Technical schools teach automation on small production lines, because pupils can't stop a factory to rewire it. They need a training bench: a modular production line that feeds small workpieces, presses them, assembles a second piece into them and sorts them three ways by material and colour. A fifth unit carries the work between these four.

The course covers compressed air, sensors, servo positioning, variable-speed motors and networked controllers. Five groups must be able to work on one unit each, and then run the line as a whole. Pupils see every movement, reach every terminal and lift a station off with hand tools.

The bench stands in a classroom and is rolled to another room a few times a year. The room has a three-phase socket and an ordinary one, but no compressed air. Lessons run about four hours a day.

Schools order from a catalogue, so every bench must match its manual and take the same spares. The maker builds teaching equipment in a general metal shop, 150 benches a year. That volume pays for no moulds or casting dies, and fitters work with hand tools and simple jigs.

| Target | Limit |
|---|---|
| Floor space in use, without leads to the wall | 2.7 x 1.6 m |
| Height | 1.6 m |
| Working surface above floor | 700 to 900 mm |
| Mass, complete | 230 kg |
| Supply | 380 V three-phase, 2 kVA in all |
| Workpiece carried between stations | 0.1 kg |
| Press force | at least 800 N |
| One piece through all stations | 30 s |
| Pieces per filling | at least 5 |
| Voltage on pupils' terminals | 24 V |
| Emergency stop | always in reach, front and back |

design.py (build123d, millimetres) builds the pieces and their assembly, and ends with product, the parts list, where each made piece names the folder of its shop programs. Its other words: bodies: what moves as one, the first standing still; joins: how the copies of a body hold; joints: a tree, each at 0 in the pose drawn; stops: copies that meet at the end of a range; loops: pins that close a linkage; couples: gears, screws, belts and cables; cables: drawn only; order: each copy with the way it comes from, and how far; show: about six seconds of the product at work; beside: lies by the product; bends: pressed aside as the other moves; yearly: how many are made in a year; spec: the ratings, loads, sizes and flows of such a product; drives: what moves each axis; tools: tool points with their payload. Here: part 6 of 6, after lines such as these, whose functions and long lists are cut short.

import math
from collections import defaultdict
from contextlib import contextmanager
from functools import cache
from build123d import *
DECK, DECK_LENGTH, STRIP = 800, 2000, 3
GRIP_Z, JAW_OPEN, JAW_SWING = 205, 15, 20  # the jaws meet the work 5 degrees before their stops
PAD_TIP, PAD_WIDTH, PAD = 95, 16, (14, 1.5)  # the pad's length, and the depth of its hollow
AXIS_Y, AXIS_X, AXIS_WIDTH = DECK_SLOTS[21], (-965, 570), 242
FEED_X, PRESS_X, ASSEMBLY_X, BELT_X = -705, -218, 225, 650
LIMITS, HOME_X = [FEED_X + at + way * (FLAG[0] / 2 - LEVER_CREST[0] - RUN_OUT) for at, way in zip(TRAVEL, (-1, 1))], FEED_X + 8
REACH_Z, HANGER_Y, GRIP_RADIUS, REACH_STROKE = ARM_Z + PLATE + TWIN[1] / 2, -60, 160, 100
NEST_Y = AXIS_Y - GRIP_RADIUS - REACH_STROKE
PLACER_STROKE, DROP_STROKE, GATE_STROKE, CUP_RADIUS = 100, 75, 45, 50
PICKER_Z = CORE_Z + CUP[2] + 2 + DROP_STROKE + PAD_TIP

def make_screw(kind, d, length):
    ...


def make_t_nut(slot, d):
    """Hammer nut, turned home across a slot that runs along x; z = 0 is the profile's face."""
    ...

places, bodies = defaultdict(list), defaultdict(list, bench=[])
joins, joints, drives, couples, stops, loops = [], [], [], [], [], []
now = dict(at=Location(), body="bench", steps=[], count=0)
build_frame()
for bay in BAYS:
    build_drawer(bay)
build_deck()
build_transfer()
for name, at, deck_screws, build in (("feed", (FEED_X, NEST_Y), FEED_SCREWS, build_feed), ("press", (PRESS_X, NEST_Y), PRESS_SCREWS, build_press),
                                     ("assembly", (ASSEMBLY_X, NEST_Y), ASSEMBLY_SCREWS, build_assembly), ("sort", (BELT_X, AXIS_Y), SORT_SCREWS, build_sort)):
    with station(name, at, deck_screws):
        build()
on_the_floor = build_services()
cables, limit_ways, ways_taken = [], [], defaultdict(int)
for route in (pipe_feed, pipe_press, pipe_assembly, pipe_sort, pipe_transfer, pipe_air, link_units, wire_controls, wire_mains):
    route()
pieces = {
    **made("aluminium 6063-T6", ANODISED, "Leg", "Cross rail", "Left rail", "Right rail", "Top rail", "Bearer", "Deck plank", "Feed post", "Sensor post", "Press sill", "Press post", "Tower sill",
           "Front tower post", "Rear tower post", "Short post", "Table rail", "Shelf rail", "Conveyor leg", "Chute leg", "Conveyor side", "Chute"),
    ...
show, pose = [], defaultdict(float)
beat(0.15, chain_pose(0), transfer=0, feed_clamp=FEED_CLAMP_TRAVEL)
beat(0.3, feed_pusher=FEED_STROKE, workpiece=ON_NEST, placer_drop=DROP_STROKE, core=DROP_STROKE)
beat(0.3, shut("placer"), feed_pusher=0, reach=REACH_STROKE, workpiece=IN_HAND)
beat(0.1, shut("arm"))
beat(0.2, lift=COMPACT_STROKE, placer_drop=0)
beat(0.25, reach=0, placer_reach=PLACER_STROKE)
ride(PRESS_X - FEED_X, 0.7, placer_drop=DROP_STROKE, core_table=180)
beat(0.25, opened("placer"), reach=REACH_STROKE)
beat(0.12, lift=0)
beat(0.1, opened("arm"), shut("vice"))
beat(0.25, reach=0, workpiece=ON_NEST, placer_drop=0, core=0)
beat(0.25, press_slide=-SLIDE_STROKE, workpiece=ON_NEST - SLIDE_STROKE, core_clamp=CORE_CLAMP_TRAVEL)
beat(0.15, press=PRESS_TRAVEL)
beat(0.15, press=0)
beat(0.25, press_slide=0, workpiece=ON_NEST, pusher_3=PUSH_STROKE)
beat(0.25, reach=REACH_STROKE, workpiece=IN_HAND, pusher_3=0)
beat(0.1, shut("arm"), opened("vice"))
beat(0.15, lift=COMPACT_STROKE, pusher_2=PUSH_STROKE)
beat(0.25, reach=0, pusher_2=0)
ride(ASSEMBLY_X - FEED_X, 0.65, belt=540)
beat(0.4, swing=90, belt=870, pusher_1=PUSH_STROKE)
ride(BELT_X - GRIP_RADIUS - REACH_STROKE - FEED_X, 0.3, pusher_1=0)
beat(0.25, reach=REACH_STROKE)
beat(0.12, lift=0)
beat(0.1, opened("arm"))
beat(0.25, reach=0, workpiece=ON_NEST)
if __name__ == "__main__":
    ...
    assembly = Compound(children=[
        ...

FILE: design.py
        *[at * make_screw("Set", 6, 20) for at in places["Set screw M6x20"]],  # Set screw M6x20
        *[at * make_t_nut(6, 3) for at in places["Slot 6 nut M3"]],  # Slot 6 nut M3
        *[at * make_t_nut(6, 4) for at in places["Slot 6 nut M4"]],  # Slot 6 nut M4
        *[at * make_t_nut(6, 5) for at in places["Slot 6 nut M5"]],  # Slot 6 nut M5
        *[at * make_t_nut(8, 4) for at in places["Slot 8 nut M4"]],  # Slot 8 nut M4
        *[at * make_t_nut(8, 5) for at in places["Slot 8 nut M5"]],  # Slot 8 nut M5
        *[at * make_t_nut(8, 6) for at in places["Slot 8 nut M6"]],  # Slot 8 nut M6
        *[at * make_screw("Sunk", 3, 8) for at in places["Sunk screw M3x8"]],  # Sunk screw M3x8
        *[at * make_screw("Sunk", 3, 10) for at in places["Sunk screw M3x10"]],  # Sunk screw M3x10
        *[at * make_screw("Sunk", 4, 12) for at in places["Sunk screw M4x12"]],  # Sunk screw M4x12
        *[at * make_screw("Sunk", 5, 14) for at in places["Sunk screw M5x14"]],  # Sunk screw M5x14
        *[at * make_screw("Sunk", 5, 16) for at in places["Sunk screw M5x16"]],  # Sunk screw M5x16
        *[at * make_screw("Sunk", 5, 20) for at in places["Sunk screw M5x20"]],  # Sunk screw M5x20
        *[at * make_screw("Sunk", 5, 35) for at in places["Sunk screw M5x35"]],  # Sunk screw M5x35
        *[at * make_screw("Sunk", 10, 25) for at in places["Sunk screw M10x25"]],  # Sunk screw M10x25
        *[at * make_screw("Tapping", 4.2, 9.5) for at in places["Tapping screw 4.2x9.5"]],  # Tapping screw 4.2x9.5
        *[at * make_screw("Tapping", 4.2, 16) for at in places["Tapping screw 4.2x16"]],  # Tapping screw 4.2x16
    ])

product = {
    "name": "Five-station modular production system training bench",
    "yearly": 150,
    "pieces": pieces,
    "bodies": bodies,
    "joins": joins,
    "joints": joints,
    "stops": stops,
    "loops": loops,
    "couples": couples,
    "drives": drives,
    "bends": [[f"Switch lever-{k + 1}", "Switch flag-1"] for k in range(len(LIMITS))],
    "tools": [{"on": "Gripper-1", "at": [FEED_X, AXIS_Y - GRIP_RADIUS, DECK + GRIP_Z], "payload_kg": 0.1},
              {"on": "Gripper-3", "at": [ASSEMBLY_X, NEST_Y - PLACER_STROKE, DECK + PICKER_Z - PAD_TIP], "payload_kg": 0.05}],
    "cables": cables,
    "order": now["steps"],
    "show": show,
    "beside": on_the_floor,  # the two plugs, and the compressor, which stands on its own wheels
    # The mass is an estimate: 160 kg of bench and 20 kg of compressor.
    "spec": {"grams": 180000, "volts": 380, "watts": 2000},
}
